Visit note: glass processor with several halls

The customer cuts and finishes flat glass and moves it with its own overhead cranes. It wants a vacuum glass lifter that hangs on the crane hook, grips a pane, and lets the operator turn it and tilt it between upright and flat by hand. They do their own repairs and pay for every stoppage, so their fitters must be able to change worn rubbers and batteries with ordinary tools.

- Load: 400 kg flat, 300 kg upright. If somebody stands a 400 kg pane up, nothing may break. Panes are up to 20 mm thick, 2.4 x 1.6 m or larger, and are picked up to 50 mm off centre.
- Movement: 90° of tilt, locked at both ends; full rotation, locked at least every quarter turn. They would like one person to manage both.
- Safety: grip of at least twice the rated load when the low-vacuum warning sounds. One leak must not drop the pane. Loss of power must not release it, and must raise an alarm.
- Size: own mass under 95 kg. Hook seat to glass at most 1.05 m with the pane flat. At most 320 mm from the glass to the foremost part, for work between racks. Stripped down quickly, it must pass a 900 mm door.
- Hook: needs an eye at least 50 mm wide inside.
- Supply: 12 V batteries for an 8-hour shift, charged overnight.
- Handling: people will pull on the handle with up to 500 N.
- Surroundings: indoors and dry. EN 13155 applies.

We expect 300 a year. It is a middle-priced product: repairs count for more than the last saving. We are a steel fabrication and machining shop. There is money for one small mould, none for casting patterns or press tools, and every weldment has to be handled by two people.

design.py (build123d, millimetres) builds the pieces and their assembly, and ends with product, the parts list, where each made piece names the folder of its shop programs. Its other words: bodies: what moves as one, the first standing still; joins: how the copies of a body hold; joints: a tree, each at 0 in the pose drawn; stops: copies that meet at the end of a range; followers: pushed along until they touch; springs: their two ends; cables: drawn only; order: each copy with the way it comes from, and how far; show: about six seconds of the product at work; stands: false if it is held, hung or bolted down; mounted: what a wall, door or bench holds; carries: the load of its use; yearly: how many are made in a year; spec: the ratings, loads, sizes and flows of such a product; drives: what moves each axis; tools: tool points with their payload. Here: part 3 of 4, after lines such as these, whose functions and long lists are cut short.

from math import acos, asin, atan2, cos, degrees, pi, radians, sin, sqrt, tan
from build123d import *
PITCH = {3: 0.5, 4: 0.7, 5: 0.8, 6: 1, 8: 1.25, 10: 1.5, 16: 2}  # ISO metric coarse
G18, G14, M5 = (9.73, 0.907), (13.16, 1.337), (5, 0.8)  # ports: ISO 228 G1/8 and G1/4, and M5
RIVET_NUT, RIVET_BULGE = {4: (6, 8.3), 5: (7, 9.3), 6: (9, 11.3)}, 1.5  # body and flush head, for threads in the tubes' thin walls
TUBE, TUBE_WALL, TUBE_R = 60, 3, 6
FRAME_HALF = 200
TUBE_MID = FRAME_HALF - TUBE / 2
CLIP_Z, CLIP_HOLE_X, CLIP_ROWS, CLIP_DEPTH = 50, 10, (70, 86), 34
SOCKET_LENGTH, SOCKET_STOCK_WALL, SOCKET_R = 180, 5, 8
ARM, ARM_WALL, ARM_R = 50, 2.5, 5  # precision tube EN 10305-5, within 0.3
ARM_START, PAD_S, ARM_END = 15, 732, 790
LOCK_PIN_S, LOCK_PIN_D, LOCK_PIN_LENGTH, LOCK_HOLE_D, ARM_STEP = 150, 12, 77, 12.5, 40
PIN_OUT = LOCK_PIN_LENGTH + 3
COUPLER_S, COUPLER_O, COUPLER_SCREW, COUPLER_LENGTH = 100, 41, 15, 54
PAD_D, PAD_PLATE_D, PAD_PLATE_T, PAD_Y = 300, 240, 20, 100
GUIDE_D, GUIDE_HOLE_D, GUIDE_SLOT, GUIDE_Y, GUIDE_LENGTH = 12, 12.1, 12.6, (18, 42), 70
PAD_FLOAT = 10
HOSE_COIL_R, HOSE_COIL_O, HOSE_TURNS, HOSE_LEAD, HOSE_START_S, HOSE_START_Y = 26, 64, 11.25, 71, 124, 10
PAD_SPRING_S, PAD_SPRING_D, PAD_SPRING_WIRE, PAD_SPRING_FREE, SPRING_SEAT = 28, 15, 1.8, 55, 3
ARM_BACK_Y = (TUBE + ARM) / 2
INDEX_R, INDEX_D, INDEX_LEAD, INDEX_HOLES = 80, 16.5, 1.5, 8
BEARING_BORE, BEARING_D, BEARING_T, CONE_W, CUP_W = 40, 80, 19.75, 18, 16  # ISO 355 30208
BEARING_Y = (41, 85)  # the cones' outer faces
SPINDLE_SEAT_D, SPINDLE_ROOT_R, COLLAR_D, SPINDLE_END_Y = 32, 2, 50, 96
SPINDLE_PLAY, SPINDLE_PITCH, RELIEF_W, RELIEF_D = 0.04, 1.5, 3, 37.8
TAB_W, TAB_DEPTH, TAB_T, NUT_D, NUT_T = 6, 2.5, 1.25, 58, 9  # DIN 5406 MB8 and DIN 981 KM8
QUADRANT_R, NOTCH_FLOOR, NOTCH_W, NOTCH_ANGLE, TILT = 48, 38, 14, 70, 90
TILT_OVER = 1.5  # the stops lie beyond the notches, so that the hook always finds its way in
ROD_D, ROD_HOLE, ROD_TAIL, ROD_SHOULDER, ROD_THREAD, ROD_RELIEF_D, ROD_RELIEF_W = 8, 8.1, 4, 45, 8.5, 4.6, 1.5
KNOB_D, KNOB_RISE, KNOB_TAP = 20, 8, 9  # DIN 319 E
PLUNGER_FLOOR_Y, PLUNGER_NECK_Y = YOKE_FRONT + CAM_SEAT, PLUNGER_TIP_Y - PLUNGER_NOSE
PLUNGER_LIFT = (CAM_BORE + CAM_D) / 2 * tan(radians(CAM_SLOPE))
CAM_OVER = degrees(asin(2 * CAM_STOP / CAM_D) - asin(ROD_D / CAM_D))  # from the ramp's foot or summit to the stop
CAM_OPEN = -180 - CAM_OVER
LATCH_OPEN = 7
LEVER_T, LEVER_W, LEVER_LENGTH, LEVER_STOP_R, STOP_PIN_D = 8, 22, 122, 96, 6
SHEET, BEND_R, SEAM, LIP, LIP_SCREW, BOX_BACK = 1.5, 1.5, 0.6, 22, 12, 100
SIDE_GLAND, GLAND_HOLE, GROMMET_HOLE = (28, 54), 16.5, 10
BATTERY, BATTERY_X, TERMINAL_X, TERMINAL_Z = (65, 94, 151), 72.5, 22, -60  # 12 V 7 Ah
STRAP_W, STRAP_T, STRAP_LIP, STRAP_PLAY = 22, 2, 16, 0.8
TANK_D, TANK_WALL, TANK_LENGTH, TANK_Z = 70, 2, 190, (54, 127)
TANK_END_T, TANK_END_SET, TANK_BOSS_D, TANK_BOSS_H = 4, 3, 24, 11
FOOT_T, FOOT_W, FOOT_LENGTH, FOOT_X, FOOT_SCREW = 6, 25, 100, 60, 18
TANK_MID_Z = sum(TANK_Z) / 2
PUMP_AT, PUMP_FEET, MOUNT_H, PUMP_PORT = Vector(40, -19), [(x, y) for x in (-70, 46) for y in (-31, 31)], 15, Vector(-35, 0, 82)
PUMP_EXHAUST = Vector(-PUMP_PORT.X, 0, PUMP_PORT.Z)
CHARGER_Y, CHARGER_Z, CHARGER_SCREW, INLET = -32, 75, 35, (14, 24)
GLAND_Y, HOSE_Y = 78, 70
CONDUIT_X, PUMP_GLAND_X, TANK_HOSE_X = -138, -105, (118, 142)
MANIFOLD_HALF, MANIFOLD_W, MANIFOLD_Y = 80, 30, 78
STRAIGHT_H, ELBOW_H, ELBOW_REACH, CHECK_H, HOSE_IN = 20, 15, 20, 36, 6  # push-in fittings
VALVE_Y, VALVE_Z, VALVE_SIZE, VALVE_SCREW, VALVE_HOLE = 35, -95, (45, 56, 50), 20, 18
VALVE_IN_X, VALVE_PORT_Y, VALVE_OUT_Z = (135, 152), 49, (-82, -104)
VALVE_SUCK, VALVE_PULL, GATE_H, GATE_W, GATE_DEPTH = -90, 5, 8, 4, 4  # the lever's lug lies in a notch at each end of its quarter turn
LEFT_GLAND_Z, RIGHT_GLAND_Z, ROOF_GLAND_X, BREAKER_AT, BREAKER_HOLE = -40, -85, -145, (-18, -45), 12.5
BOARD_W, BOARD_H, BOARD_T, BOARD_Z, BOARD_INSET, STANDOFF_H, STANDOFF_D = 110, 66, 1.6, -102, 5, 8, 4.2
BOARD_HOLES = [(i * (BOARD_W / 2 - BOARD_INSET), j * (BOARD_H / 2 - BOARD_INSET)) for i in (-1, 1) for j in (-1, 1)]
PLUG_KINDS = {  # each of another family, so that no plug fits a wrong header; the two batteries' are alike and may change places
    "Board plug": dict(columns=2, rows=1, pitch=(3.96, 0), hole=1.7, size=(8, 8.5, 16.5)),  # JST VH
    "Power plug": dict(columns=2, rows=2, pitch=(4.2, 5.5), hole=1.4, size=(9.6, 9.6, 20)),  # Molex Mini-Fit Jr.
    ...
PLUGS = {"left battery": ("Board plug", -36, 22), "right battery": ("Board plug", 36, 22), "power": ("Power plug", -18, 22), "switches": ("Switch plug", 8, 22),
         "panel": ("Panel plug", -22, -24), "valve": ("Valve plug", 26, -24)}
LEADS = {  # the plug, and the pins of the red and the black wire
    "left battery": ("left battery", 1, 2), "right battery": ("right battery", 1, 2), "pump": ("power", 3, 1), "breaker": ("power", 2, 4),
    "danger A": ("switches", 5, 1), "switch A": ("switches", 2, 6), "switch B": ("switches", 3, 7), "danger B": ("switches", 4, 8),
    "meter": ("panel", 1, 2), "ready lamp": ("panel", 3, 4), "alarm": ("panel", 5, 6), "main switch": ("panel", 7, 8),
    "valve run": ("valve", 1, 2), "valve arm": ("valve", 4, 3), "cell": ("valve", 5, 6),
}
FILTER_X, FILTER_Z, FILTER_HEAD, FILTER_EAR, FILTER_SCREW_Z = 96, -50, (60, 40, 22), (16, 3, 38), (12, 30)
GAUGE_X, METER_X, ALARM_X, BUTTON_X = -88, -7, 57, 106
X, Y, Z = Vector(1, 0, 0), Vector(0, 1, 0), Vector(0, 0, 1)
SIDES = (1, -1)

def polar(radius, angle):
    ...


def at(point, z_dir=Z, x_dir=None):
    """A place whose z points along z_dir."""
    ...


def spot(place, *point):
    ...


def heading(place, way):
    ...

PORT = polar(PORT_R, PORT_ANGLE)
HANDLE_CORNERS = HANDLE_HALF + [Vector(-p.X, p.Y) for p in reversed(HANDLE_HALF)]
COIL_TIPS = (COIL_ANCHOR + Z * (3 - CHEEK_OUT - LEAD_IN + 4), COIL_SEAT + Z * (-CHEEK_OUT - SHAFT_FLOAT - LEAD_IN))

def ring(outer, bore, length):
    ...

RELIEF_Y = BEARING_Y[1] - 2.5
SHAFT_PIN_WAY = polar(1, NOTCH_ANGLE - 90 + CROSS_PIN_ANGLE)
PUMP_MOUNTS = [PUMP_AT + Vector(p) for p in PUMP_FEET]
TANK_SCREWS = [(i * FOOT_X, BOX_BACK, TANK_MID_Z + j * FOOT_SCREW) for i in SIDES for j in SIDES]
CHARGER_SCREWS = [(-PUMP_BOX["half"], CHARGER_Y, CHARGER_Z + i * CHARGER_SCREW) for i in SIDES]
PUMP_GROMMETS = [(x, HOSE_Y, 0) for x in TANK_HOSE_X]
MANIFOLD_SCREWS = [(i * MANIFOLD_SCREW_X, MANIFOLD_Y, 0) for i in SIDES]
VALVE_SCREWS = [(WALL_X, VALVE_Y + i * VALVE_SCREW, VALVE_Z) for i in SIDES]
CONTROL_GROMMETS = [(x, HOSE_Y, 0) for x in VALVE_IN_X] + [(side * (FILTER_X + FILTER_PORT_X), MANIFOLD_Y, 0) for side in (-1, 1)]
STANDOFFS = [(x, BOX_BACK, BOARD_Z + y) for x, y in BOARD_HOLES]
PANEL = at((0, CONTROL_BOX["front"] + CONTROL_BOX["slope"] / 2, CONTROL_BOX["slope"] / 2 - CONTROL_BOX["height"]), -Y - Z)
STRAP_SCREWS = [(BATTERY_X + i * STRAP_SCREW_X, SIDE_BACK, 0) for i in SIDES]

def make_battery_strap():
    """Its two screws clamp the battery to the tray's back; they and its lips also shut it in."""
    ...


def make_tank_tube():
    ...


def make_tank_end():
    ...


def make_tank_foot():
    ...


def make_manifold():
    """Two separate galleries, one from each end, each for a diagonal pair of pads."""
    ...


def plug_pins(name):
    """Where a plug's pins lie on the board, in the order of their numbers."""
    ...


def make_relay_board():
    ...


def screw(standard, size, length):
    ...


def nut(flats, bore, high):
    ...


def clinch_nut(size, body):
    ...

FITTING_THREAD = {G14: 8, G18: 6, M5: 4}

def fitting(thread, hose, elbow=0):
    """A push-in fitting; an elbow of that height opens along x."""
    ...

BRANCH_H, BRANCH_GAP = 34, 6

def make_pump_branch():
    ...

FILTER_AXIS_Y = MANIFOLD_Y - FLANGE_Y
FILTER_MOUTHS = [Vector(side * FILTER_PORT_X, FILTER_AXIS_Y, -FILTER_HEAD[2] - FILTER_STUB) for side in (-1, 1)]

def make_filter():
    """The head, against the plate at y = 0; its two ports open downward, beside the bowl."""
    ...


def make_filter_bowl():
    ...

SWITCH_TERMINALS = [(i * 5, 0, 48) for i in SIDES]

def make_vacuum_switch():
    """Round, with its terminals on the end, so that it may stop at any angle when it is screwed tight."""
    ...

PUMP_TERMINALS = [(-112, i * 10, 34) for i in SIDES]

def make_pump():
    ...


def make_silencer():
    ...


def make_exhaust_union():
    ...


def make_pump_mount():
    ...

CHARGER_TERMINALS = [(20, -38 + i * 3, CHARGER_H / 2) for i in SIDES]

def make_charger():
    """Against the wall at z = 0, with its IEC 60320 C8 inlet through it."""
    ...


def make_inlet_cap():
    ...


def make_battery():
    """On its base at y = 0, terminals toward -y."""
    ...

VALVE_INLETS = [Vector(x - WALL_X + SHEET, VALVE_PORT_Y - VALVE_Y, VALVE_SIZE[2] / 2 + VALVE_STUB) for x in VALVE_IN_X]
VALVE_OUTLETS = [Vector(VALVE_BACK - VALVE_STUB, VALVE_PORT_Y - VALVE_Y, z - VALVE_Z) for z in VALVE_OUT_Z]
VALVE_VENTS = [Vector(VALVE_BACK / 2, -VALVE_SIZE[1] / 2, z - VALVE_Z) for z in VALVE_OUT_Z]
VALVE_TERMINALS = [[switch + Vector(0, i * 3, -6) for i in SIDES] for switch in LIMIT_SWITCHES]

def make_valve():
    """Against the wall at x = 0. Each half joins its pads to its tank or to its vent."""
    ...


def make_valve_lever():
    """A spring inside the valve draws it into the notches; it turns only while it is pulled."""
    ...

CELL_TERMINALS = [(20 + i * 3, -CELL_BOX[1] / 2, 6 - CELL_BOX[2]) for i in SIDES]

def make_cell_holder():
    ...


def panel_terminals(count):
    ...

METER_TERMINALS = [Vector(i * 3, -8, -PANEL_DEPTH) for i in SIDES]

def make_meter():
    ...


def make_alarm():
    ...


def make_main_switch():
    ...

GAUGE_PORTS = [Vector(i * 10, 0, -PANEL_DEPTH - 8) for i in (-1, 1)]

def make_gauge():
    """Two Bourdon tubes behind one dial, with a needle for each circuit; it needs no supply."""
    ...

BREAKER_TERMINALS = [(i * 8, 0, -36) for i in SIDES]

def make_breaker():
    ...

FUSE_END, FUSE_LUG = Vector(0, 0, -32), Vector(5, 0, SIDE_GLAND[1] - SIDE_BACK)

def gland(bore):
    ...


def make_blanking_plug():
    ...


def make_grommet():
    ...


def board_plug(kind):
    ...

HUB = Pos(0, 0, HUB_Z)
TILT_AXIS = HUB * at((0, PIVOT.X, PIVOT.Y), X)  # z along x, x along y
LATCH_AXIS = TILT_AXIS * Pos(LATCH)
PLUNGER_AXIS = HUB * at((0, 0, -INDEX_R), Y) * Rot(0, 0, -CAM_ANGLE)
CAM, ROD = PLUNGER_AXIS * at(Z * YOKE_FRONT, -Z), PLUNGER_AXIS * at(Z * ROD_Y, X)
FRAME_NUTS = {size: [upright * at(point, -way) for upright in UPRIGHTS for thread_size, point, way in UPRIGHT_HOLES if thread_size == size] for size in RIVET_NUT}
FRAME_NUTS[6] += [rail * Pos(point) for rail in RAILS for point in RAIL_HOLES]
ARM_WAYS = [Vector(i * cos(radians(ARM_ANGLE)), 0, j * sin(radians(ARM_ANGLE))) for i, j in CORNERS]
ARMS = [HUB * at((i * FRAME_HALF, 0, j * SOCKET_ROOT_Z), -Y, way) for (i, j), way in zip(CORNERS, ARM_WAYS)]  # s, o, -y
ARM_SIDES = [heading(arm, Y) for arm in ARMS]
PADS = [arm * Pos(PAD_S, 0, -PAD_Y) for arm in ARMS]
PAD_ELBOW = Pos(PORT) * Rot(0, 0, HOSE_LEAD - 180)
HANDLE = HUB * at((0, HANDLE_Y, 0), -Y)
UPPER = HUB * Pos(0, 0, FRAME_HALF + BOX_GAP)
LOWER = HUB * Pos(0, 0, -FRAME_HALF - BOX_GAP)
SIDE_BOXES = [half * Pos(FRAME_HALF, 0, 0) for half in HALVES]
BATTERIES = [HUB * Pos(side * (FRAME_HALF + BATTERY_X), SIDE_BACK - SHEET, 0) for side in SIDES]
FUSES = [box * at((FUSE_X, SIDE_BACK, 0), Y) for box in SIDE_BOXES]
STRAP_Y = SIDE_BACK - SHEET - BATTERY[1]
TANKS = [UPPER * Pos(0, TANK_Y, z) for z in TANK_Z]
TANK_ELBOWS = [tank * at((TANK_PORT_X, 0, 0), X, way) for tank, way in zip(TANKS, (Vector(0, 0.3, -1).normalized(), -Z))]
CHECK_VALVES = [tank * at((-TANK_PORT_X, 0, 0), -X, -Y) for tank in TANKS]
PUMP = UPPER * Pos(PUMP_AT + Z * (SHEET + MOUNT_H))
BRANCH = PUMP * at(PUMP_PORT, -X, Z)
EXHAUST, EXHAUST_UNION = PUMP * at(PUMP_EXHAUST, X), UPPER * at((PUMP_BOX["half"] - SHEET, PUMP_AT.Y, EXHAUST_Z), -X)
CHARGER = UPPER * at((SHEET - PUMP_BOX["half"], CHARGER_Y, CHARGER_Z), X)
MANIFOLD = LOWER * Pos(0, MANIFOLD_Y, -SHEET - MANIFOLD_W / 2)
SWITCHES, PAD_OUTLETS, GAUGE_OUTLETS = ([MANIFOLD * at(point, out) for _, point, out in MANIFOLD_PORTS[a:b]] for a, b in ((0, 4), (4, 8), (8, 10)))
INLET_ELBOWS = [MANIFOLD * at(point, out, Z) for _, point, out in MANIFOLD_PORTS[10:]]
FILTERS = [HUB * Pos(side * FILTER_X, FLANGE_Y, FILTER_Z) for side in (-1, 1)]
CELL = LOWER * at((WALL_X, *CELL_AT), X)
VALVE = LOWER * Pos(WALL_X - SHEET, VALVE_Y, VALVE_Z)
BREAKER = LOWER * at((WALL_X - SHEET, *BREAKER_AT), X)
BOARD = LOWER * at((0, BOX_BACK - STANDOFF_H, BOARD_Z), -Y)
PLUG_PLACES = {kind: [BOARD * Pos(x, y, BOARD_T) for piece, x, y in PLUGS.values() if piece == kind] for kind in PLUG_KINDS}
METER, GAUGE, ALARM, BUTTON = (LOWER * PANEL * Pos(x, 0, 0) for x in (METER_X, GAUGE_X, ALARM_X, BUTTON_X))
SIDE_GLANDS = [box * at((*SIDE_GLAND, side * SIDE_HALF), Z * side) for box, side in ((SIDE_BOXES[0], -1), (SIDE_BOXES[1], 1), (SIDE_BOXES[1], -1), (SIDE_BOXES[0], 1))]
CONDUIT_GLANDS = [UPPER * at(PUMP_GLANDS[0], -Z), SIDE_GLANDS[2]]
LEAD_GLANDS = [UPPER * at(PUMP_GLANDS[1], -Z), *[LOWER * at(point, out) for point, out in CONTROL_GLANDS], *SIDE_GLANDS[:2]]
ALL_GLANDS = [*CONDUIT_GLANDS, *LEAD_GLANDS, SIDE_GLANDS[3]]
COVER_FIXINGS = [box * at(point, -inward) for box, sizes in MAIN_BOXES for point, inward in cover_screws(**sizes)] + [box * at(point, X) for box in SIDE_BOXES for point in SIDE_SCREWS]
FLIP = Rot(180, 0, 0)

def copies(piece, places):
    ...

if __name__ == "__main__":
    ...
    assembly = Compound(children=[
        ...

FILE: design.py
        *copies(nut(15, 12, 3), [place * Pos(0, 0, -SHEET) * FLIP for place in FUSES]),  # Fuse holder nut
        *copies(make_battery(), BATTERIES),  # Battery
        *copies(make_battery_strap(), [box * at((BATTERY_X, STRAP_Y, 0), -Y) for box in SIDE_BOXES]),  # Battery strap
        *copies(screw("ISO4762", 5, 100), [box * at((x, STRAP_Y - STRAP_T, 0), -Y) for box in SIDE_BOXES for x, _, _ in STRAP_SCREWS]),  # Strap screw
        *copies(clinch_nut(5, 8.7), [box * at(p, Y) for box in SIDE_BOXES for p in STRAP_SCREWS]),  # Strap nut
        *copies(make_tank_tube(), [tank * at((-TANK_LENGTH / 2, 0, 0), X) for tank in TANKS]),  # Tank tube
        *copies(make_tank_end(), [tank * at(X * side * (TANK_LENGTH / 2 - TANK_END_SET), X * side) for tank in TANKS for side in SIDES]),  # Tank end
        *copies(make_tank_foot(), [UPPER * at((i * FOOT_X, BOX_BACK - SHEET, TANK_MID_Z), -Y) for i in SIDES]),  # Tank foot
        *copies(screw("ISO7380", 5, 8), [UPPER * at(p, Y) for p in TANK_SCREWS]),  # Tank screw
        *copies(fitting(G14, 6, ELBOW_H), TANK_ELBOWS),  # Tank elbow
        *copies(fitting(G14, 6, CHECK_H), CHECK_VALVES),  # Check valve
        PUMP * make_pump(),  # Pump-1
        BRANCH * make_pump_branch(),  # Pump branch-1
        EXHAUST * fitting(G18, 6),  # Exhaust fitting-1
        EXHAUST_UNION * make_exhaust_union(),  # Exhaust union-1
        EXHAUST_UNION * Pos(0, 0, -SHEET) * FLIP * make_silencer(),  # Silencer-1
        *copies(make_pump_mount(), [UPPER * Pos(p + Z * SHEET) for p in PUMP_MOUNTS]),  # Pump mount
        *copies(screw("ISO7045", 4, 6), [UPPER * at(p, -Z) for p in PUMP_MOUNTS]),  # Mount screw
        *copies(screw("ISO7045", 4, 8), [PUMP * Pos(*p, 3) for p in PUMP_FEET]),  # Pump screw
        CHARGER * make_charger(),  # Charger-1
        CHARGER * Pos(0, 0, -3) * FLIP * make_inlet_cap(),  # Inlet cap-1
        *copies(screw("ISO7045", 4, 8), [UPPER * at(p, -X) for p in CHARGER_SCREWS]),  # Charger screw
        MANIFOLD * make_manifold(),  # Manifold-1
        *copies(screw("ISO7380", 5, 10), [LOWER * Pos(p) for p in MANIFOLD_SCREWS] + [LOWER * at(p, X) for p in VALVE_SCREWS]),  # Valve screw
        *copies(fitting(G18, 8), PAD_OUTLETS),  # Pad outlet
        *copies(fitting(M5, 4), GAUGE_OUTLETS),  # Gauge outlet
        *copies(fitting(G14, 6, ELBOW_H), INLET_ELBOWS),  # Inlet elbow
        *copies(make_vacuum_switch(), SWITCHES[::2]),  # Vacuum switch
        *copies(make_vacuum_switch(), SWITCHES[1::2]),  # Danger switch
        *copies(make_filter(), FILTERS),  # Filter
        *copies(make_filter_bowl(), [head * Pos(0, FILTER_AXIS_Y, -FILTER_HEAD[2]) for head in FILTERS]),  # Filter bowl
        *copies(screw("ISO7045", 4, 10), [head * at((0, FILTER_EAR[1], z), Y) for head in FILTERS for z in FILTER_SCREW_Z]),  # Filter screw
        VALVE * make_valve(),  # Valve-1
        VALVE * make_valve_lever(),  # Valve lever-1
        *copies(make_silencer(), [VALVE * at(p, -Y) for p in VALVE_VENTS]),  # Vent filter
        CELL * make_cell_holder(),  # Cell holder-1
        BREAKER * make_breaker(),  # Breaker-1
        BREAKER * Pos(0, 0, SHEET) * nut(15, 12, 3),  # Breaker nut-1
        BOARD * make_relay_board(),  # Relay board-1
        *copies(board_plug("Board plug"), PLUG_PLACES["Board plug"]),  # Board plug
        *copies(board_plug("Power plug"), PLUG_PLACES["Power plug"]),  # Power plug
        *copies(board_plug("Switch plug"), PLUG_PLACES["Switch plug"]),  # Switch plug
        *copies(board_plug("Panel plug"), PLUG_PLACES["Panel plug"]),  # Panel plug
        *copies(board_plug("Valve plug"), PLUG_PLACES["Valve plug"]),  # Valve plug
        *copies(ring(STANDOFF_D, 3, STANDOFF_H), [LOWER * at(p, -Y) for p in STANDOFFS]),  # Standoff
        *copies(screw("ISO7045", 3, 6), [BOARD * Pos(*p, BOARD_T) for p in BOARD_HOLES]),  # Board screw
        METER * make_meter(),  # Battery meter-1
        GAUGE * Pos(0, 0, -SHEET) * FLIP * ring(59, 52, 8),  # Meter nut-1
        GAUGE * make_gauge(),  # Vacuum gauge-1
        ALARM * make_alarm(),  # Alarm-1
        BUTTON * make_main_switch(),  # Main switch-1
        *copies(ring(29, 22, 8), [place * Pos(0, 0, -SHEET) * FLIP for place in (ALARM, BUTTON)]),  # Panel nut
        *copies(gland(10.6), CONDUIT_GLANDS),  # Conduit gland
        *copies(gland(8.6), LEAD_GLANDS),  # Lead gland
        SIDE_GLANDS[3] * make_blanking_plug(),  # Blanking plug-1
        *copies(nut(20, 16, 5), [place * Pos(0, 0, -SHEET) * FLIP for place in ALL_GLANDS]),  # Gland nut
        *copies(make_grommet(), [UPPER * Pos(p) for p in PUMP_GROMMETS] + [LOWER * at(p, -Z) for p in CONTROL_GROMMETS]),  # Grommet
    ])


# ---- Hoses and wires

BEND = 3.05  # radius of a bend, in diameters


def entry(body, point, way):
    return [body, [round(v, 2) for v in point], [round(v, 4) for v in way.normalized()]]


def run(corners, diameter, body="frame"):
    """Points along straights joined by arcs at the corners."""
    points = [entry(body, corners[0], corners[1] - corners[0])]
    for before, corner, after in zip(corners, corners[1:], corners[2:]):
        a, b = (corner - before).normalized(), (after - corner).normalized()
        half, radius = radians(a.get_angle(b)) / 2, BEND * diameter
        if half > 0.02:
            middle = corner + (b - a).normalized() * (radius / cos(half) - radius)
            points += [entry(body, corner - a * (radius * tan(half)), a), entry(body, middle, a + b), entry(body, corner + b * (radius * tan(half)), b)]
    return points + [entry(body, corners[-1], corners[-1] - corners[-2])]


def via(place, *points):
    return [spot(place, *p) for p in points]


def socket(place, mouth, way, straight):
    """From the bottom of a push-in socket to the hose's first corner."""
    return via(place, Vector(mouth) - way * (HOSE_IN - 0.5), Vector(mouth) + way * straight)


def hose(diameter, start, middle, end):
    return {"d": diameter, "finish": "black plastic", "through": run([*start, *middle, *end[::-1]], diameter)}


def terminals(place, points, way, straight):
    return [via(place, p, Vector(p) + way * straight) for p in points]


def wire(diameter, colour, corners):
    return {"d": diameter, "finish": f"{colour} plastic", "through": run(corners, diameter)}


def lead(diameter, start, middle, end):
    """A red and a black wire side by side."""
    shift = Vector(1, 1, 1) * (0.38 * diameter)
    return [wire(diameter, colour, [*a, *[p + shift * side for p in middle], *b[::-1]]) for a, b, side, colour in zip(start, end, SIDES, ("red", "black"))]


def plug(job, straight=12):
    name, *pins = LEADS[job]
    top = BOARD_T + PLUG_KINDS[PLUGS[name][0]]["size"][2]
    return terminals(BOARD, [(*plug_pins(name)[pin - 1], top) for pin in pins], Z, straight)


def coil(k):
    """From the coupler in one loop over the socket, then coiled beside the arm to the pad."""
    arm, s0, y0 = ARMS[k], HOSE_START_S, HOSE_START_Y
    s1, y1 = PAD_S + PORT.X - (PORT.Y - HOSE_COIL_O) / tan(radians(HOSE_LEAD)), PAD_Y - ELBOW_H - HOSE_COIL_R

    def wind(f):
        turn, eased = 2 * pi * HOSE_TURNS * f, f - 0.012 * (1 - f) * (1 - 1 / (1 + 80 * f))
        return spot(arm, s0 + (s1 - s0) * eased, HOSE_COIL_O - HOSE_COIL_R * cos(turn), -HOSE_COIL_R * sin(turn) - y0 - (y1 - y0) * f)

    steps, inner = round(8 * HOSE_TURNS), HOSE_COIL_O - HOSE_COIL_R
    first = socket(arm, (COUPLER_S, COUPLER_O, (COUPLER_LENGTH - TUBE) / 2), Z, 26)
    loop = via(arm, (COUPLER_S - 50, COUPLER_O, 23), (COUPLER_S - 50, inner - 50, 20), (s0, inner - 50, 16), (s0, inner, 16))
    turns = [entry(f"{'arm' if n < steps - 8 else 'pad'} {k + 1}", wind(n / steps), wind(n / steps + 1e-4) - wind(n / steps)) for n in range(1, steps + 1)]
    end, mouth = socket(PADS[k] * PAD_ELBOW, (ELBOW_REACH, 0, ELBOW_H), X, 0)
    return {"d": 8, "finish": "black plastic", "through": [*run([*first, *loop, wind(0)], 8), *turns, entry(f"pad {k + 1}", end, end - mouth)]}


def feed(outlet, k, *middle):
    return hose(8, socket(PAD_OUTLETS[outlet], (0, 0, STRAIGHT_H), Z, 32), via(HUB, *middle), socket(ARMS[k], (COUPLER_S, COUPLER_O, -(COUPLER_LENGTH + TUBE) / 2), -Z, 28))


def panel_lead(k, start, x, end):
    """In a long bight, so that the cover comes 100 mm off before its plugs are drawn."""
    z, foot = BIGHT_Z - k * BIGHT_STEP, sum((corners[0].X for corners in end)) / 2
    return lead(2, start, via(LOWER, (x, BIGHT_Y[0], z), (BIGHT_X, BIGHT_Y[0], z), (BIGHT_X, BIGHT_Y[1], z), (foot, BIGHT_Y[1], z)), end)


def switch_lead(switch, job, z):
    x, end = switch.position.X, plug(job)
    return lead(2, terminals(switch, SWITCH_TERMINALS, Z, 12), via(LOWER, (x, 3, z), (end[0][0].X, 58, z)), end)


def filter_hoses(k, *inside):
    """From the valve up through the roof to the filter's outer port, and from its inner port down into the manifold."""
    side = 2 * k - 1
    outer, inner = FILTER_MOUTHS[::-side]
    return [hose(6, socket(VALVE, VALVE_OUTLETS[k], -X, (40, 24)[k]), via(LOWER, *inside), socket(FILTERS[k], outer, -Z, 100)),
            hose(6, socket(FILTERS[k], inner, -Z, 55), [], socket(INLET_ELBOWS[k], ELBOW_MOUTH, X, 22))]


def battery_tab(k, pole, way, straight):
    return terminals(BATTERIES[k], [(pole * TERMINAL_X, -BATTERY[1] - 4, TERMINAL_Z + way * 5)], Vector(0, -0.1, way), straight)[0]


def fuse_lug(k, way, straight):
    return [spot(FUSES[k], *FUSE_LUG) + Z * (way * z) for z in (1, straight)]


def battery_wires(k, job, *inside):
    """Plus goes through the fuse before it leaves the box."""
    side = SIDES[k]
    x, y, z = side * (FRAME_HALF + SIDE_GLAND[0]), SIDE_GLAND[1], (RIGHT_GLAND_Z, LEFT_GLAND_Z)[k]
    start = [fuse_lug(k, -1, 42), battery_tab(k, -1, 1, 22) + via(HUB, (x, -35, -33), (x, y, -33))]
    middle = via(HUB, (x, y, -60), (x, y, -125), (side * 225, GLAND_Y - 6, -145)) + via(LOWER, (side * 210, GLAND_Y, z), (side * 140, GLAND_Y, z), *inside)
    return [wire(3, "red", [*battery_tab(k, 1, 1, 38), *via(HUB, (side * 221, -30, -17)), *terminals(FUSES[k], [FUSE_END], -Z, 28)[0][::-1]]), *lead(3, start, middle, plug(job))]


BIGHT_X, BIGHT_Y, BIGHT_Z, BIGHT_STEP = -150, (30, 46), -111, 6.5
GAUGE_BIGHTS = ([(-41, 44, -64), (-126, 38, -58), (-126, 4, -48), (-98, 4, -48)], [(41, 44, -64), (41, 4, -48), (-78, 4, -48)])
NEAR, FAR = TUBE_MID - CLIP_HOLE_X, TUBE_MID + CLIP_HOLE_X
LOW, HIGH = CLIP_ROWS
CONDUIT = [*via(CONDUIT_GLANDS[1], (0, 0, -14), (0, 0, 46)), *via(ARMS[1], (135, 72, -70), (150, 0, -92)), *via(HUB, (-188, 98, 150)), *via(CONDUIT_GLANDS[0], (0, 0, 60), (0, 0, -12))]
CONDUIT_ENDS = [terminals(place, [(2 * side, 0, -z) for side in SIDES], -Z, 20) for place, z in zip(CONDUIT_GLANDS, (12, 14))]
ELBOW_MOUTH, CHECK_MOUTH = (ELBOW_REACH, 0, ELBOW_H), (ELBOW_REACH, 0, CHECK_H)

# Vacuum: pump, branch, then for each of the circuits A and B: check valve, tank, hand valve, filter, gallery with its vacuum switch,
# danger switch and gauge port, two couplers, two coils and a diagonal pair of pads. The pump blows out through the wall of its box.
# Main rail: 12 V from two 7 Ah batteries in parallel, each with a T 10 A fuse beside it, then a 6 A breaker, which a stalled pump trips.
#   The 1 A charger feeds both through the conduit, on the load side of the left fuse.
#   Pump, 5 A (9 A starting or stalled): contact of the pump relay, 1.5 mm2 lead behind the left upright.
#   Main switch, 0.15 A: feeds the meter and both loops, and so stops the pump; it never vents the pads.
#   Pump loop: the valve's first limit switch, the two vacuum switches in parallel (on at -66 kPa, off at -72), the pump relay's coil.
#   Watch loop: the two danger switches in series (open above -60 kPa), the watch relay's coil, and a transistor that opens under 10.8 V.
# Warning rail, 25 mA: the switched main rail or else a 9 V cell, each through a diode, then the valve's second limit switch.
#   The watch relay lights the green lamp while it is held in. Lost vacuum, a broken wire, flat batteries, a tripped breaker or fuse
#   or the main switch off all drop it, and it sounds the alarm. A normal top-up is silent. The gauge is mechanical.
#   Every lead but the charger's ends in a keyed plug on the relay board.
cables = [
    *[coil(k) for k in range(4)],
    feed(0, 0, (20, 93, -138), (FAR, HIGH, -138), (FAR, HIGH, 155)),
    feed(2, 1, (-5, 68, -138), (-55, 91, -138), (-FAR, HIGH, -138), (-FAR, HIGH, 155)),
    feed(1, 2, (-86, 93, -158), (-205, 92, -170)),
    feed(3, 3, (86, 93, -158), (205, 92, -170)),
    *[hose(6, socket(valve, CHECK_MOUTH, X, 26), [], socket(BRANCH, (side * BRANCH_GAP, 0, BRANCH_H), Z, 40)) for valve, side in zip(CHECK_VALVES, (-1, 1))],
    *[hose(6, socket(elbow, ELBOW_MOUTH, X, drop), [*via(UPPER, *inside, (top, HOSE_Y, -35)), *via(HUB, (x, LOW, 90), (x, LOW, -90)), *via(LOWER, (foot, HOSE_Y, 35), (foot, HOSE_Y, -14))], socket(VALVE, mouth, Z, 14))
      for elbow, drop, inside, top, x, foot, mouth in zip(TANK_ELBOWS, (20, 15), ([], [(TANK_HOSE_X[1], HOSE_Y, 55)]), TANK_HOSE_X, (NEAR, FAR), VALVE_IN_X, VALVE_INLETS)],
    hose(6, socket(EXHAUST, (0, 0, STRAIGHT_H), Z, 21), [], socket(EXHAUST_UNION, (0, 0, STRAIGHT_H), Z, 21)),
    *filter_hoses(0, (48, VALVE_PORT_Y, -50), (-75, VALVE_PORT_Y, -50), (CONTROL_GROMMETS[2][0], MANIFOLD_Y, -50)),
    *filter_hoses(1, (88, 64, -66), (CONTROL_GROMMETS[3][0], MANIFOLD_Y, -42)),
    *[hose(4, socket(outlet, (0, 0, STRAIGHT_H), Z, 14), via(LOWER, *bight), socket(GAUGE, mouth, -Z, 24)) for outlet, mouth, bight in zip(GAUGE_OUTLETS, GAUGE_PORTS, GAUGE_BIGHTS)],
    {"d": 10, "finish": "black rubber", "through": run(CONDUIT, 10)},
    *lead(2, terminals(CHARGER, CHARGER_TERMINALS, X, 25), [], CONDUIT_ENDS[0]),
    wire(2, "red", CONDUIT_ENDS[1][0] + fuse_lug(1, 1, 20)[::-1]),
    wire(2, "black", [*CONDUIT_ENDS[1][1], *via(HUB, (-222, -32, 40), (-216, -35, -20), (-216, -35, -82)), *battery_tab(1, -1, -1, 17)[::-1]]),
    *battery_wires(0, "right battery", (105, GLAND_Y, -92), (60, 62, -92)),
    *battery_wires(1, "left battery", (-132, 62, -90), (-50, 62, -92)),
    *lead(3, terminals(PUMP, PUMP_TERMINALS, -X, 30), [*via(UPPER, (PUMP_GLAND_X, 25, 25), (PUMP_GLAND_X, GLAND_Y, 25), (PUMP_GLAND_X, GLAND_Y, -60)), *via(HUB, (-NEAR, LOW, 95), (-NEAR, LOW, -120)),
          *via(LOWER, (ROOF_GLAND_X, GLAND_Y, 45), (ROOF_GLAND_X, GLAND_Y, -22), (ROOF_GLAND_X, 50, -22), (ROOF_GLAND_X, 50, -80), (-70, 56, -80))], plug("pump")),
    *lead(3, terminals(BREAKER, BREAKER_TERMINALS, -Z, 25), via(LOWER, (70, 12, -56), (60, 38, -74), (8, 38, -80)), plug("breaker")),
    *[core for switch, job, z in zip(SWITCHES, ("switch A", "danger A", "switch B", "danger B"), (-35, -41, -35, -41)) for core in switch_lead(switch, job, z)],
    *[core for switch, job, straight in zip(VALVE_TERMINALS, ("valve run", "valve arm"), (22, 27)) for core in lead(1.5, terminals(VALVE, switch, -X, 20), [], plug(job, straight))],
    *lead(1.5, terminals(CELL, CELL_TERMINALS, -Y, 28), via(LOWER, (118, 36, -60), (112, 38, -112), (60, 60, -114)), plug("cell", 14)),
    *panel_lead(0, terminals(METER, METER_TERMINALS, -Z, 18), METER_X, plug("meter", 16)),
    *panel_lead(1, terminals(BUTTON, panel_terminals(4)[1::2], -Z, 12), BUTTON_X - 10, plug("ready lamp", 16)),
    *panel_lead(2, terminals(ALARM, panel_terminals(2), -Z, 14), ALARM_X, plug("alarm", 16)),
    *panel_lead(3, terminals(BUTTON, panel_terminals(4)[::2], -Z, 24), BUTTON_X - 26, plug("main switch", 16)),
]


# ---- The product

YELLOW, ZINC, BLACK, NICKEL = "#e6ac14 paint", "zinc steel", "black plastic", "nickel"
S235, S355, CRMO, DC01 = "mild steel S235", "structural steel S355", "alloy steel 42CrMo4", "steel DC01"
FREE_CUTTING, ALUMINIUM = "free-cutting steel 11SMnPb30", "aluminium 6061-T6"
MADE = [
    (S355, YELLOW, ["Lift bar", "Bar head", "Lift eye", "Cheek", "Hub plate", "Frame upright", "Frame rail", "Arm socket", "Bearing housing", "Latch lever"]),
    (S235, YELLOW, ["Tube cap", "Chin plate", "Handle", "Handle post", "Tank tube", "Tank end", "Tank foot"]),
    (DC01, YELLOW, ["Pump tray", "Pump cover", "Control tray", "Control cover", "Battery tray", "Battery cover"]),
    (CRMO, ZINC, ["Yoke", "Latch hook", "Latch shaft", "Tilt pin", "Plunger", "Index ring"]),
    (CRMO, "blackened steel", ["Spindle", "Spindle cap", "Cam", "Cam lever"]),
    (S355, ZINC, ["Arm", "Pad bracket"]),
    (S235, ZINC, ["Battery strap"]),
    (FREE_CUTTING, ZINC, ["End washer"]),
    (ALUMINIUM, "aluminium", ["Pad plate", "Manifold"]),
    (ALUMINIUM, YELLOW, ["Box bearer"]),
    ("rubber NBR", "#16246e rubber", ["Pad seal"]),
    ("stainless steel 304", "stainless steel", ["Pad spring"]),
    ("spring steel", "blackened steel", ["Plunger spring", "Latch spring"]),
    ("FR4", "green plastic", ["Relay board"]),
]
STANDARD = {  # every screw that has no lock nut, those of the covers apart, is fitted with medium thread-locker
    "E-clip": "DIN6799 10", "Lever screw": "ISO4762 M6x12", "Pivot screw": "ISO4762 M10x25", "Spindle screw": "ISO4762 M16x35", "Ring screw": "ISO10642 M8x30",
    "Coupler screw": "ISO7045 M4x6", "Clip screw": "ISO4762 M5x45", "Spring screw": "ISO4762 M6x12", "Guide washer": "ISO7089 M10", "Guide nut": "ISO7040 M10",
    "Box screw": "ISO4762 M6x35", "Tray screw": "ISO7380 M6x16", "Cover nut": "CLINCH M4", "Cover screw": "ISO7045 M4x6", "Strap screw": "ISO4762 M5x100",
    "Strap nut": "CLINCH M5", "Tank screw": "ISO7380 M5x8", "Mount screw": "ISO7045 M4x6", "Pump screw": "ISO7045 M4x8", "Charger screw": "ISO7045 M4x8",
    "Valve screw": "ISO7380 M5x10", "Standoff": "STANDOFF M3x8", "Board screw": "ISO7045 M3x6", "Bracket screw": "ISO4762 M8x18",
    "Flange screw": "ISO7045 M4x12", "Filter screw": "ISO7045 M4x10", "Cam screw": "ISO4026 M6x16", "Stem screw": "ISO4026 M5x6",
}


def thread(male, size, start, way, length):
    return {"male": male, "d": size[0], "pitch": size[1], "from": list(Vector(start)), "to": list(Vector(start) + way * length)}


def male(size, length, start=(0, 0, 0), way=-Z):
    return thread(True, size, start, way, length)


def female(size, length, start=(0, 0, 0), way=Z):
    return thread(False, size, start, way, length)


def bought(name, finish, grams, *threads, **more):
    return {"bought": name, "finish": finish, "grams": grams, **({"threads": list(threads)} if threads else {}), **more}


M4, M6, M8, M10, M12, M16, M22, M40, M52 = (4, 0.7), (6, 1), (8, 1.25), (10, 1.5), (12, 1), (16, 1.5), (22, 1), (BEARING_BORE, SPINDLE_PITCH), (52, 1.5)
BEARING = "tapered roller bearing 30208, 40 x 80 x 19.75"
HAND_VALVE = "six-port rotary hand valve for vacuum (two ganged 3/2), lift-to-turn locking lever, with two limit switches 12 V 3 A"
LINE_FILTER = "in-line vacuum filter for 6 mm hose, with water-stop element and clear screw-on bowl"
pieces = {name: {"folder": name.lower().replace(" ", "_"), "material": material, "finish": finish} for material, finish, names in MADE for name in names}
pieces |= {name: {"bought": size} for name, size in STANDARD.items()}
pieces |= {
    **{name: bought(f"slotted spring pin ISO 8752 {size}", "blackened steel", grams, material="spring steel")
       for name, size, grams in (("Stop pin", "6 x 20", 3), ("Cross pin", "6 x 32", 5), ("Stop dowel", "12 x 80", 45))},
    **{name: bought(f"countersunk rivet nut M{size}", ZINC, grams, female((size, PITCH[size]), size, (0, 0, -wall - RIVET_BULGE), -Z), material=S235, set=True)
       for name, size, wall, grams in (("Rivet nut M4", 4, TUBE_WALL, 1.2), ("Rivet nut M5", 5, TUBE_WALL, 1.8), ("Rivet nut M6", 6, TUBE_WALL, 3.6), ("Arm rivet nut", 6, ARM_WALL, 3.6))},
    "Knob": bought("ball knob DIN 319 E 20, with M6 steel bush", BLACK, 7, female(M6, KNOB_TAP)),
    "Latch bush": bought("wrapped plain bush 20 x 23 x 10", "bronze", 8, material="phosphor bronze"),
    "Tilt bush": bought("flanged bronze bush ISO 2795 25 x 32 x 25", "bronze", 65, material="sintered bronze"),
    "Lever washer": bought("large washer ISO 7093 M6", ZINC, 3),
    "Latch grip": bought("cylindrical grip 18 x 95 with M8 stud", BLACK, 45, male(M8, LEVER_T)),
    "Key": bought("parallel key DIN 6885 A 10 x 8 x 40", "steel", 24),
    "Bearing cone": bought(BEARING, "steel", 270),
    "Bearing cup": bought(BEARING, "steel", 150),
    "Tab washer": bought("tab washer DIN 5406 MB8", "steel", 12),
    "Spindle nut": bought("slotted lock nut DIN 981 KM8, M40 x 1.5", "steel", 85, female(M40, NUT_T)),
    "Lip seal": bought("radial shaft seal 50 x 80 x 8", "black rubber", 30, material="rubber NBR"),
    "End cover": bought("sealing end cover 80 x 10, steel in NBR", "black rubber", 40),
    "Handle plug": bought("ribbed plug for 25 x 2 tube", "#e6ac14 plastic", 3, material="LDPE"),
    "Arm plug": bought("ribbed plug for 50 x 50 x 2.5 tube", "light grey plastic", 10, material="LDPE"),
    "Cable tie": bought("cable tie 7.6 wide", BLACK, 2, material="PA6"),
    "Coupler": bought("self-sealing coupler for 8 mm hose, on its saddle", NICKEL, 50),
    "Hose clip": bought("four-way hose clamp block", BLACK, 12, material="PP"),
    "Lock pin": bought("ball-lock pin 12 x 65 with ring", "stainless steel", 90),
    "Guide bolt": bought("shoulder screw ISO 7379 12 x 70, M10", ZINC, 85, male(M10, 16, (0, 0, -GUIDE_LENGTH))),
    "Pad screen": bought("brass filter screen 18 x 2", "brass", 4),
    "Pad elbow": bought("push-in swivel elbow G1/4 for 8 mm hose", BLACK, 25, male(G14, FITTING_THREAD[G14])),
    "Tank elbow": bought("push-in swivel elbow G1/4 for 6 mm hose", BLACK, 22, male(G14, FITTING_THREAD[G14])),
    "Check valve": bought("check valve G1/4 with swivel elbow for 6 mm hose", "brass", 55, male(G14, FITTING_THREAD[G14])),
    "Pad outlet": bought("push-in fitting G1/8 for 8 mm hose", NICKEL, 14, male(G18, FITTING_THREAD[G18])),
    "Gauge outlet": bought("push-in fitting M5 for 4 mm hose", NICKEL, 5, male(M5, FITTING_THREAD[M5])),
    "Pump branch": bought("push-in swivel Y G1/8 for two 6 mm hoses", BLACK, 18, male(G18, FITTING_THREAD[G18])),
    "Inlet elbow": bought("push-in swivel elbow G1/4 for 6 mm hose", BLACK, 22, male(G14, FITTING_THREAD[G14])),
    "Filter": bought(LINE_FILTER, BLACK, 70),
    "Filter bowl": bought(LINE_FILTER, "clear", 12),
    "Vent filter": bought("sintered vent filter G1/8", "bronze", 9, male(G18, FITTING_THREAD[G18])),
    "Vacuum switch": bought("adjustable vacuum switch G1/4, opens at -72 kPa and closes at -66, 12 V 2 A", "brass", 80, male(G14, FITTING_THREAD[G14])),
    "Danger switch": bought("adjustable vacuum switch G1/4, closed below -60 kPa, 12 V 2 A", "brass", 80, male(G14, FITTING_THREAD[G14])),
    "Cell holder": bought("snap-in panel holder with drawer and a 9 V alkaline cell 6LR61", BLACK, 68),
    "Inlet cap": bought("dust cap for a C8 inlet", "black rubber", 3, material="rubber EPDM"),
    "Fuse holder": bought("panel fuse holder 5 x 20 with a T 10 A ceramic fuse", BLACK, 8, male(M12, 12)),
    "Fuse holder nut": bought("panel nut M12 x 1", NICKEL, 2, female(M12, 3)),
    "Battery": bought("sealed lead battery 12 V 7 Ah, 151 x 65 x 94", BLACK, 2100),
    "Pump": bought("diaphragm vacuum pump 12 V 60 W, 28 L/min, -85 kPa, starts against full vacuum", "aluminium", 1200, female(G18, 8, PUMP_PORT, X), female(G18, 8, PUMP_EXHAUST, -X)),
    "Exhaust fitting": bought("push-in fitting G1/8 for 6 mm hose", NICKEL, 10, male(G18, FITTING_THREAD[G18])),
    "Exhaust union": bought("female push-in fitting G1/8 for 6 mm hose", NICKEL, 14, female(G18, FITTING_THREAD[G18])),
    "Silencer": bought("sintered exhaust silencer G1/8", "bronze", 9, male(G18, FITTING_THREAD[G18])),
    "Pump mount": bought("anti-vibration mount 15 x 15, M4 both ends", "black rubber", 8, female(M4, 6), female(M4, 6, (0, 0, MOUNT_H), -Z)),
    "Charger": bought("potted lead battery charger 12 V 1 A, class II, fused in and out, with C8 inlet", BLACK, 160, *[female(M4, 9, (0, i * CHARGER_SCREW, 0)) for i in SIDES]),
    "Valve": bought(HAND_VALVE, "aluminium", 330, *[female(M5, 12, (0, i * VALVE_SCREW, 0), -X) for i in SIDES], *[female(G18, 8, p, Y) for p in VALVE_VENTS]),
    "Valve lever": bought(HAND_VALVE, "dark grey plastic", 60),
    "Breaker": bought("push-to-reset thermal breaker 6 A", BLACK, 20, male(M12, 10, way=Z)),
    "Breaker nut": bought("panel nut M12 x 1", NICKEL, 2, female(M12, 3)),
    "Board plug": bought("JST VH 2-pin header with keyed plug, 10 A", "white plastic", 1),
    "Power plug": bought("Molex Mini-Fit Jr. 4-pin header with keyed plug, 9 A", "white plastic", 4),
    "Switch plug": bought("Molex Micro-Fit 3.0 8-pin header with keyed plug, 5 A", BLACK, 3),
    "Panel plug": bought("JST XH 8-pin header with keyed plug, 3 A", "white plastic", 2),
    "Valve plug": bought("JST PH 6-pin header with keyed plug, 2 A", "white plastic", 1),
    "Battery meter": bought("digital battery meter 30 x 30, 12 V 0.3 W", "white plastic", 30),
    "Meter nut": bought("ring nut M52 x 1.5", BLACK, 6, female(M52, 8)),
    "Vacuum gauge": bought("mechanical twin-needle vacuum gauge 52 mm, 0 to -100 kPa, red above -60", BLACK, 130, male(M52, 14)),
    "Alarm": bought("red LED alarm lamp with buzzer 22 mm, 12 V 0.3 W, sounds from 6 V", "#8c1418 plastic", 25, male(M22, 14)),
    "Main switch": bought("latching push switch 22 mm with green LED, 12 V 3 A", "#123a28 plastic", 35, male(M22, 14)),
    "Panel nut": bought("ring nut M22 x 1", BLACK, 3, female(M22, 8)),
    "Conduit gland": bought("cable gland M16 x 1.5 for 10 mm", BLACK, 8, male(M16, 8)),
    "Lead gland": bought("cable gland M16 x 1.5 with two-wire insert", BLACK, 8, male(M16, 8)),
    "Blanking plug": bought("blanking plug M16 x 1.5", "#e6ac14 plastic", 3, male(M16, 8)),
    "Gland nut": bought("gland lock nut M16 x 1.5", BLACK, 2, female(M16, 5)),
    "Grommet": bought("grommet for a 10 mm hole", "black rubber", 1, material="rubber EPDM"),
}
for name in ("Ring screw", "Spindle screw", "Pivot screw", "Lever screw", "Box screw", "Tray screw", "Tank screw", "Valve screw", "Clip screw", "Strap screw", "Spring screw"):
    pieces[name]["finish"] = ZINC
pieces["Spindle"]["threads"] = [male(M40, SPINDLE_END_Y - RELIEF_Y - RELIEF_W, (0, 0, SPINDLE_END_Y))]
pieces["Cam lever"]["threads"] = [male(M6, ROD_THREAD - ROD_RELIEF_W, (0, 0, ROD_SHOULDER + ROD_THREAD))]


def named(piece, *numbers):
    return [f"{piece}-{n}" for n in numbers]


def some(piece, count, group=0):
    """That many copies in a row, the group-th such row."""
    return named(piece, *range(group * count + 1, (group + 1) * count + 1))


def put(names, way=None, travel=60):
    names = [names] if isinstance(names, str) else names
    return {"put": names} if way is None else {"put": names, "from": list(way), "travel": travel}


def group(name, way, travel, *steps):
    return [{"group": name, "steps": list(steps)}, put("@" + name, way, travel)]


def world(place, *point):
    return list(spot(place, *(point or (0, 0, 0))))


def each(piece, places, travel, first=1, way=Z):
    """Puts the copies in one by one, each along its own axis."""
    return [put(f"{piece}-{first + k}", heading(place, way), travel) for k, place in enumerate(places)]


def cover_nuts(first, last):
    return each("Cover nut", COVER_FIXINGS[first - 1:last], 8, first, -Z)


def glands(*numbers):
    names = [*some("Conduit gland", 2), *some("Lead gland", 6), "Blanking plug-1"]
    return [step for n in numbers for step in (put(names[n - 1], heading(ALL_GLANDS[n - 1], Z), 15), {"put": [f"Gland nut-{n}"], "path": [list(heading(ALL_GLANDS[n - 1], Z * -25)), [0, -180, 0]]})]


def bearer_steps(k, box):
    out = Z * SIDES[k]
    return [put(some("Box bearer", 2, 2 * k), out, 15), put(box, out, 45), {"put": some("Box bearer", 2, 2 * k + 1), "path": [list(out * LIP), [0, -150, 0]]}, put(some("Box screw", 4, k), out, 40)]


def pad_steps(k):
    n, side = k + 1, ARM_SIDES[k]
    pad = group(f"pad {n}", Y, 110, put(f"Pad plate-{n}"), put(f"Pad screen-{n}", Y, 10), put(f"Pad seal-{n}", Y, 40), put(f"Pad elbow-{n}", -Y, 20),
                put(some("Pad bracket", 2, k), -Y, 20), put(some("Bracket screw", 4, k), -Y, 25), put(some("Pad spring", 2, k), -Y, 20))
    arm = group(f"arm {n}", ARM_WAYS[k], SOCKET_LENGTH, put(f"Arm-{n}"), put(f"Arm plug-{n}", ARM_WAYS[k], 20), put(some("Arm rivet nut", 2, k), Y, 15), put(some("Spring screw", 2, k), Y, 15), *pad,
                put(some("Guide bolt", 2, k), -side, 90), put(some("Guide washer", 2, k), side, 20), put(some("Guide nut", 2, k), side, 20))
    return [put(f"Coupler-{n}", side, 20), put(some("Coupler screw", 2, k), side, 15), *arm, put(f"Lock pin-{n}", -side, PIN_OUT)]


def battery_steps(k):
    n, out = k + 1, X * SIDES[k]
    tray = group(f"battery tray {n}", Y, 130, put(f"Battery tray-{n}"), *cover_nuts(11 + 2 * k, 12 + 2 * k), put(some("Strap nut", 2, k), Y, 8),
                 put(f"Fuse holder-{n}", Y, 40), put(f"Fuse holder nut-{n}", -Y, 90), *glands(*((7, 9), (8, 2))[k]))
    return [*tray, put(some("Tray screw", 2, k), out, 20), put(f"Battery-{n}", -Y, 120), put(f"Battery strap-{n}", -Y, 30), put(some("Strap screw", 2, k), -Y, 120),
            put(f"Battery cover-{n}", -Y, 120), put(named("Cover screw", 11 + 2 * k, 12 + 2 * k), out, 15), put(some("Flange screw", 2, k), -Y, 15)]


HEADERS = [name for kind, places in PLUG_PLACES.items() for name in some(kind, len(places))]
order = [  # weldments are coated before anything else is fitted to them, and hoses and wires are laid before each cover goes on
    put("Hub plate-1"), put("Frame rail-1", Z), put("Frame rail-2", -Z), put("Frame upright-1", X), put("Frame upright-2", -X),
    put(named("Tube cap", 3, 4), Z, 10), put(named("Tube cap", 5, 6), -Z, 10),
    *[put(f"Arm socket-{k + 1}", way, 30) for k, way in enumerate(ARM_WAYS)],
    put(some("Handle post", 4), -Y, 20), put("Handle-1", -Y, 30),
    *[step for size, places in FRAME_NUTS.items() for step in each(f"Rivet nut M{size}", places, 15)],
    *[put(f"Handle plug-{k + 1}", heading(HANDLE, (HANDLE_CORNERS[a] - HANDLE_CORNERS[b]).normalized()), 20) for k, (a, b) in enumerate(((0, 1), (-1, -2)))],
    {"put": some("Cable tie", 2), "in_place": "tied"},
    *group("hub", Y, 100, put("Bearing housing-1"), put(["Bearing cone-1", "Bearing cup-1"], -Y, 40), put("Lip seal-1", -Y, 15), put("Spindle-1", -Y, 90),
           put(["Bearing cone-2", "Bearing cup-2"], Y, 40), put("Tab washer-1", Y, 20), put("Spindle nut-1", Y, 20), put("End cover-1", Y, 15)),
    put("Index ring-1", -Y, 80), put(some("Ring screw", INDEX_HOLES), -Y, 40), put("Key-1", -Z, 15),
    *group("pump box", Z, 40, put("Pump tray-1"), *cover_nuts(1, 5), put(some("Grommet", 2), Z, 8), *glands(1, 3),
           *group("tanks", -Y, 180, put("Tank foot-1"), put("Tank tube-1", -Y, 20), put("Tank tube-2", -Y, 20), put("Tank foot-2", Y, 20), put(named("Tank end", 1, 3), X, 15),
                  put(named("Tank end", 2, 4), -X, 15), put(some("Tank elbow", 2), X, 15), put(some("Check valve", 2), -X, 15))[:1],
           {"put": ["@tanks"], "path": [[0, 0, 4], [0, -180, 0]]}, put(some("Tank screw", 4), Y, 15),
           put(some("Pump mount", 4), Z, 30), put(some("Mount screw", 4), -Z, 15), put("Pump-1", Z, 170), put(some("Pump screw", 4), Z, 15), put("Pump branch-1", -X, 15), put("Exhaust fitting-1", X, 15),
           put("Silencer-1", X, 15), put("Exhaust union-1", -X, 15),
           put("Charger-1", X, 15), put(some("Charger screw", 2), -X, 15), put("Inlet cap-1", -X, 15))[:1],
    *bearer_steps(0, "@pump box"),
    put("Pump cover-1", -Y, 180), put(named("Cover screw", 1, 2, 3), -Y, 15), put(named("Cover screw", 4, 5), Z, 15),
    {"group": "control box", "steps": [
        put("Control tray-1"), *cover_nuts(6, 10), put(some("Standoff", 4), Y, 12), put(named("Grommet", 3, 4, 5, 6), -Z, 8), *glands(4, 5, 6),
        {"group": "manifold", "steps": [put("Manifold-1"), put(some("Pad outlet", 4), Z, 12), put(some("Gauge outlet", 2), -Z, 12), put(some("Vacuum switch", 2), -Y, 15),
                                        put(some("Danger switch", 2), -Y, 15), put("Inlet elbow-1", -X, 15), put("Inlet elbow-2", X, 15)]},
        {"put": ["@manifold"], "path": [[0, 0, -24], [0, -30, 0], [0, 0, -22], [0, -140, 0]]}, put(some("Valve screw", 2), Z, 15),
        *group("board", -Y, 150, put("Relay board-1"), put(HEADERS, -Y, 10)), put(some("Board screw", 4), -Y, 12)]},
    *bearer_steps(1, "@control box"),
    put("Valve-1", -X, 20), put(some("Valve screw", 2, 1), X, 15), put("Valve lever-1", X, 40), put(some("Vent filter", 2), -Y, 15),
    put("Breaker-1", -X, 20), put("Breaker nut-1", X, 20), put("Cell holder-1", X, 45),
    *group("panel", -Y, 160, put("Control cover-1"), *[put(name, heading(PANEL, Z), 55) for name in ("Battery meter-1", "Vacuum gauge-1", "Alarm-1", "Main switch-1")],
           put(["Meter nut-1", *some("Panel nut", 2)], heading(PANEL, -Z), 45)),
    put(named("Cover screw", 6, 7, 8), -Y, 15), put(named("Cover screw", 9, 10), -Z, 15),
    *battery_steps(0), *battery_steps(1), put(some("Hose clip", 4), Y, 20), put(some("Clip screw", 4), Y, 50),
    *[put([f"Filter-{n}", f"Filter bowl-{n}"], Y, 50) for n in (1, 2)], put(some("Filter screw", 4), Y, 15),
    *group("yoke", -Y, 70, put("Yoke-1"), put("Tilt bush-1", X, 30), put("Tilt bush-2", -X, 30),
           *group("plunger", -Y, 75, put("Plunger-1"), put("Plunger spring-1", -Y, 60), put("Cam-1", -Y, 40), put("Cam lever-1", heading(ROD, Z), 20), put("Stem screw-1", -Y, 15), put("Knob-1", heading(ROD, Z), 12)),
           put("Cam screw-1", X, 20),
           *group("lift bar", heading(TILT_AXIS, polar(1, NOTCH_ANGLE)), 90,
                  put("Lift bar-1"), put("Bar head-1", Z, 20), put("Tube cap-1", -Y, 10), put("Tube cap-2", Y, 10), put("Lift eye-1", Z, 70), put("Cheek-1", X, 20), put("Cheek-2", -X, 20),
                  put("Chin plate-1", (-Y - Z).normalized(), 20), put("Latch bush-1", X, 15), put("Latch bush-2", -X, 15), put("Stop pin-1", X, 15),
                  put("Latch hook-1", Y, 140), put("Latch shaft-1", -X, 100), put("Cross pin-1", heading(LATCH_AXIS, -SHAFT_PIN_WAY), 70),
                  put("Latch lever-1", X, 20), put("Lever washer-1", X, 10), put("Lever screw-1", X, 20), put("Latch grip-1", X, 15), put("Latch spring-1", -X, 30), put("E-clip-1", -Y, 20)),
           put("Tilt pin-1", X, 85), put("End washer-1", X, 10), put("End washer-2", -X, 10), put("Pivot screw-1", X, 30), put("Pivot screw-2", -X, 30), put("Stop dowel-1", X, 85)),
    put("Spindle cap-1", -Y, 15), put("Spindle screw-1", -Y, 45),
    *[step for k in range(4) for step in pad_steps(k)],
]

bodies = {  # the tilt pin is free to creep round in the cheeks, and the bearings' rollers go with their cones
    "bar": ["Lift bar-1", "Bar head-1", *some("Tube cap", 2), "Lift eye-1", *some("Cheek", 2), "Chin plate-1", *some("Latch bush", 2), "Stop pin-1", "Latch spring-1",
            "Tilt pin-1", *some("End washer", 2), *some("Pivot screw", 2)],
    "latch": [f"{name}-1" for name in ("Latch hook", "Latch shaft", "Cross pin", "Latch lever", "Lever washer", "Lever screw", "Latch grip", "E-clip")],
    "yoke": [*[f"{name}-1" for name in ("Yoke", "Stop dowel", "Cam", "Cam screw", "Plunger spring", "Spindle", "Key", "Spindle cap", "Spindle screw", "Tab washer", "Spindle nut")], *some("Tilt bush", 2), *some("Bearing cone", 2)],
    "plunger": ["Plunger-1", "Cam lever-1", "Stem screw-1", "Knob-1"],
    "valve lever": ["Valve lever-1"],
}
for k in range(4):
    bodies[f"arm {k + 1}"] = [c for piece, count in (("Arm", 1), ("Arm plug", 1), ("Arm rivet nut", 2), ("Spring screw", 2), ("Guide bolt", 2), ("Guide washer", 2), ("Guide nut", 2)) for c in some(piece, count, k)]
    bodies[f"pad {k + 1}"] = [c for piece, count in (("Pad plate", 1), ("Pad seal", 1), ("Pad screen", 1), ("Pad elbow", 1), ("Pad bracket", 2), ("Bracket screw", 4), ("Pad spring", 2)) for c in some(piece, count, k)]
    bodies[f"lock pin {k + 1}"] = [f"Lock pin-{k + 1}"]


def fitted(steps):
    return [name for step in steps for name in (fitted(step["steps"]) if "group" in step else step["put"]) if not name.startswith("@")]


bodies["frame"] = [name for name in fitted(order) if not any(name in body for body in bodies.values())]


def joined(kind, first, *others):
    return [[other, first, kind] for other in others]


joins = [  # the welds are MAG fillets
    *joined("weld", "Bar head-1", "Lift bar-1", *some("Tube cap", 2), "Lift eye-1"),
    *[join for cheek in some("Cheek", 2) for join in joined("weld", cheek, "Lift bar-1", "Chin plate-1")],
    *joined("weld", "Hub plate-1", *some("Frame rail", 2), *some("Frame upright", 2)),
    *joined("weld", "Frame upright-1", *some("Frame rail", 2), *named("Tube cap", 3, 6), *named("Arm socket", 1, 4)),
    *joined("weld", "Frame upright-2", *some("Frame rail", 2), *named("Tube cap", 4, 5), *named("Arm socket", 2, 3)),
    *[join for n in range(1, 5) for join in joined("weld", f"Handle post-{n}", f"Arm socket-{n}", "Handle-1")],
    *[join for k in range(2) for join in joined("weld", f"Tank tube-{k + 1}", *some("Tank end", 2, k), *some("Tank foot", 2))],
    # bushes, pins, seals and ribbed plugs are sold oversize, and drawn as they sit in their holes
    *joined("press", "Cheek-1", "Latch bush-1", "Stop pin-1"), *joined("press", "Cheek-2", "Latch bush-2"),
    *joined("press", "Cross pin-1", "Latch hook-1", "Latch shaft-1"),
    # a rivet nut is set by pulling up a bulge behind the wall, not by peening
    *[join for k in range(2) for size in RIVET_NUT for join in joined("stake", f"Frame upright-{k + 1}", *some(f"Rivet nut M{size}", 2, k))],
    *[join for k in range(2) for join in joined("stake", f"Frame rail-{k + 1}", *some("Rivet nut M6", 4, k + 1))],
    *[join for k in range(4) for join in joined("stake", f"Arm-{k + 1}", *some("Arm rivet nut", 2, k))],
    *joined("press", "Yoke-1", *some("Tilt bush", 2), "Stop dowel-1"),
    *joined("press", "Bearing housing-1", *some("Bearing cup", 2), "Lip seal-1", "End cover-1"),
    *joined("press", "Handle-1", *some("Handle plug", 2)), *joined("tie", "Handle-1", *some("Cable tie", 2)),  # the ties hold by their ratchets
    *[join for n in range(1, 5) for join in ([f"Arm plug-{n}", f"Arm-{n}", "press"], [f"Pad seal-{n}", f"Pad plate-{n}", "snap"])],
    *joined("press", "Pump tray-1", *some("Cover nut", 5)), *joined("press", "Control tray-1", *some("Cover nut", 5, 1), *some("Standoff", 4)),
    *[join for k in range(2) for join in joined("press", f"Battery tray-{k + 1}", *some("Cover nut", 2, 5 + k), *some("Strap nut", 2, k))],
    *joined("snap", "Control cover-1", "Battery meter-1"), *joined("snap", "Pump tray-1", *some("Grommet", 2)), *joined("press", "Charger-1", "Inlet cap-1"),
    *joined("snap", "Control tray-1", *named("Grommet", 3, 4, 5, 6), "Cell holder-1"),
    *joined("solder", "Relay board-1", *HEADERS),  # only the headers are soldered, the plugs latch into them
]

joints = [
    {"name": "latch", "type": "hinge", "on": "bar", "moves": "latch", "at": world(LATCH_AXIS), "axis": [1, 0, 0], "range": [0, LATCH_OPEN]},
    {"name": "tilt", "type": "hinge", "on": "bar", "moves": "yoke", "at": world(TILT_AXIS), "axis": [-1, 0, 0], "range": [-TILT_OVER, TILT + TILT_OVER], "after": {"latch": LATCH_OPEN}, "holds_by": ["Latch hook-1", "Yoke-1"]},
    {"name": "plunger", "type": "turn-slide", "on": "yoke", "moves": "plunger", "at": world(PLUNGER_AXIS), "axis": [0, -1, 0], "range": {"turn": [CAM_OPEN, CAM_OVER], "slide": [0, PLUNGER_LIFT]},
     "holds_by": ["Cam lever-1", "Cam-1"]},
    {"name": "rotation", "type": "hinge", "on": "yoke", "moves": "frame", "at": world(HUB, 0, sum(BEARING_Y) / 2, 0), "axis": [0, 1, 0], "after": {"plunger.turn": CAM_OPEN}, "holds_by": ["Plunger-1", "Index ring-1"]},
    {"name": "valve", "type": "turn-slide", "on": "frame", "moves": "valve lever", "at": world(VALVE), "axis": [1, 0, 0], "range": {"turn": [VALVE_SUCK, 0], "slide": [0, VALVE_PULL]},
     "after": {"valve.slide": VALVE_PULL}, "holds_by": ["Valve lever-1", "Valve-1"]},  # 0 vents
]
stops = [
    {"joint": "latch", "at": 0, "between": ["Latch hook-1", "Yoke-1"]}, {"joint": "latch", "at": LATCH_OPEN, "between": ["Latch lever-1", "Stop pin-1"]},
    *[{"joint": "plunger.turn", "at": end, "between": ["Cam lever-1", "Cam-1"]} for end in (CAM_OPEN, CAM_OVER)],
    *[{"joint": "tilt", "at": end, "between": ["Stop dowel-1", "Cheek-1"]} for end in (-TILT_OVER, TILT + TILT_OVER)],
]
springs = [
    {"copy": "Latch spring-1", "from": ["bar", world(LATCH_AXIS, *COIL_TIPS[0])], "to": ["latch", world(LATCH_AXIS, *COIL_TIPS[1])]},
    {"copy": "Plunger spring-1", "from": ["yoke", world(PLUNGER_AXIS, 0, 0, PLUNGER_FLOOR_Y)], "to": ["plunger", world(PLUNGER_AXIS, 0, 0, PLUNGER_NECK_Y)]},
]
for k, (arm, pad) in enumerate(zip(ARMS, PADS)):
    n = k + 1
    joints += [
        {"name": f"lock pin {n}", "type": "slide", "on": "frame", "moves": f"lock pin {n}", "at": world(arm, LOCK_PIN_S, 0, -TUBE / 2), "axis": list(-ARM_SIDES[k]), "range": [0, PIN_OUT],
         "comes_out": True, "holds_by": [f"Lock pin-{n}", f"Arm socket-{n}"]},  # by two balls behind the far wall, which its button frees
        {"name": f"arm {n}", "type": "slide", "on": "frame", "moves": f"arm {n}", "at": world(arm, SOCKET_LENGTH / 2, 0, -TUBE / 2), "axis": list(ARM_WAYS[k]), "range": [0, SOCKET_LENGTH - ARM_START],
         "after": {f"lock pin {n}": PIN_OUT}, "comes_out": True, "holds_by": [f"Lock pin-{n}", f"Arm-{n}"]},
        {"name": f"pad {n}", "type": "slide", "on": f"arm {n}", "moves": f"pad {n}", "at": world(arm, PAD_S, 0, -TUBE / 2), "axis": [0, -1, 0], "range": [0, PAD_FLOAT]},
    ]
    stops += [{"joint": f"pad {n}", "at": end, "between": [f"Pad bracket-{2 * n}", bolt]} for end, bolt in zip((0, PAD_FLOAT), some("Guide bolt", 2, k))]
    springs += [{"copy": spring, "from": [f"pad {n}", world(pad, i * PAD_SPRING_S, 0, -SPRING_SEAT)], "to": [f"arm {n}", world(pad, i * PAD_SPRING_S, 0, PAD_Y - ARM_BACK_Y)]}
                for spring, i in zip(some("Pad spring", 2, k), SIDES)]

PAYLOAD = 400  # kg, flat. Upright the pads' friction allows 300 kg, which they hold 3.3 times over, or 1.6 times on one circuit; the structure bears 400 either way
OFF_CENTRE = 0.05  # m between a pane's middle and the hub
VACUUM = 0.7  # bar below the room
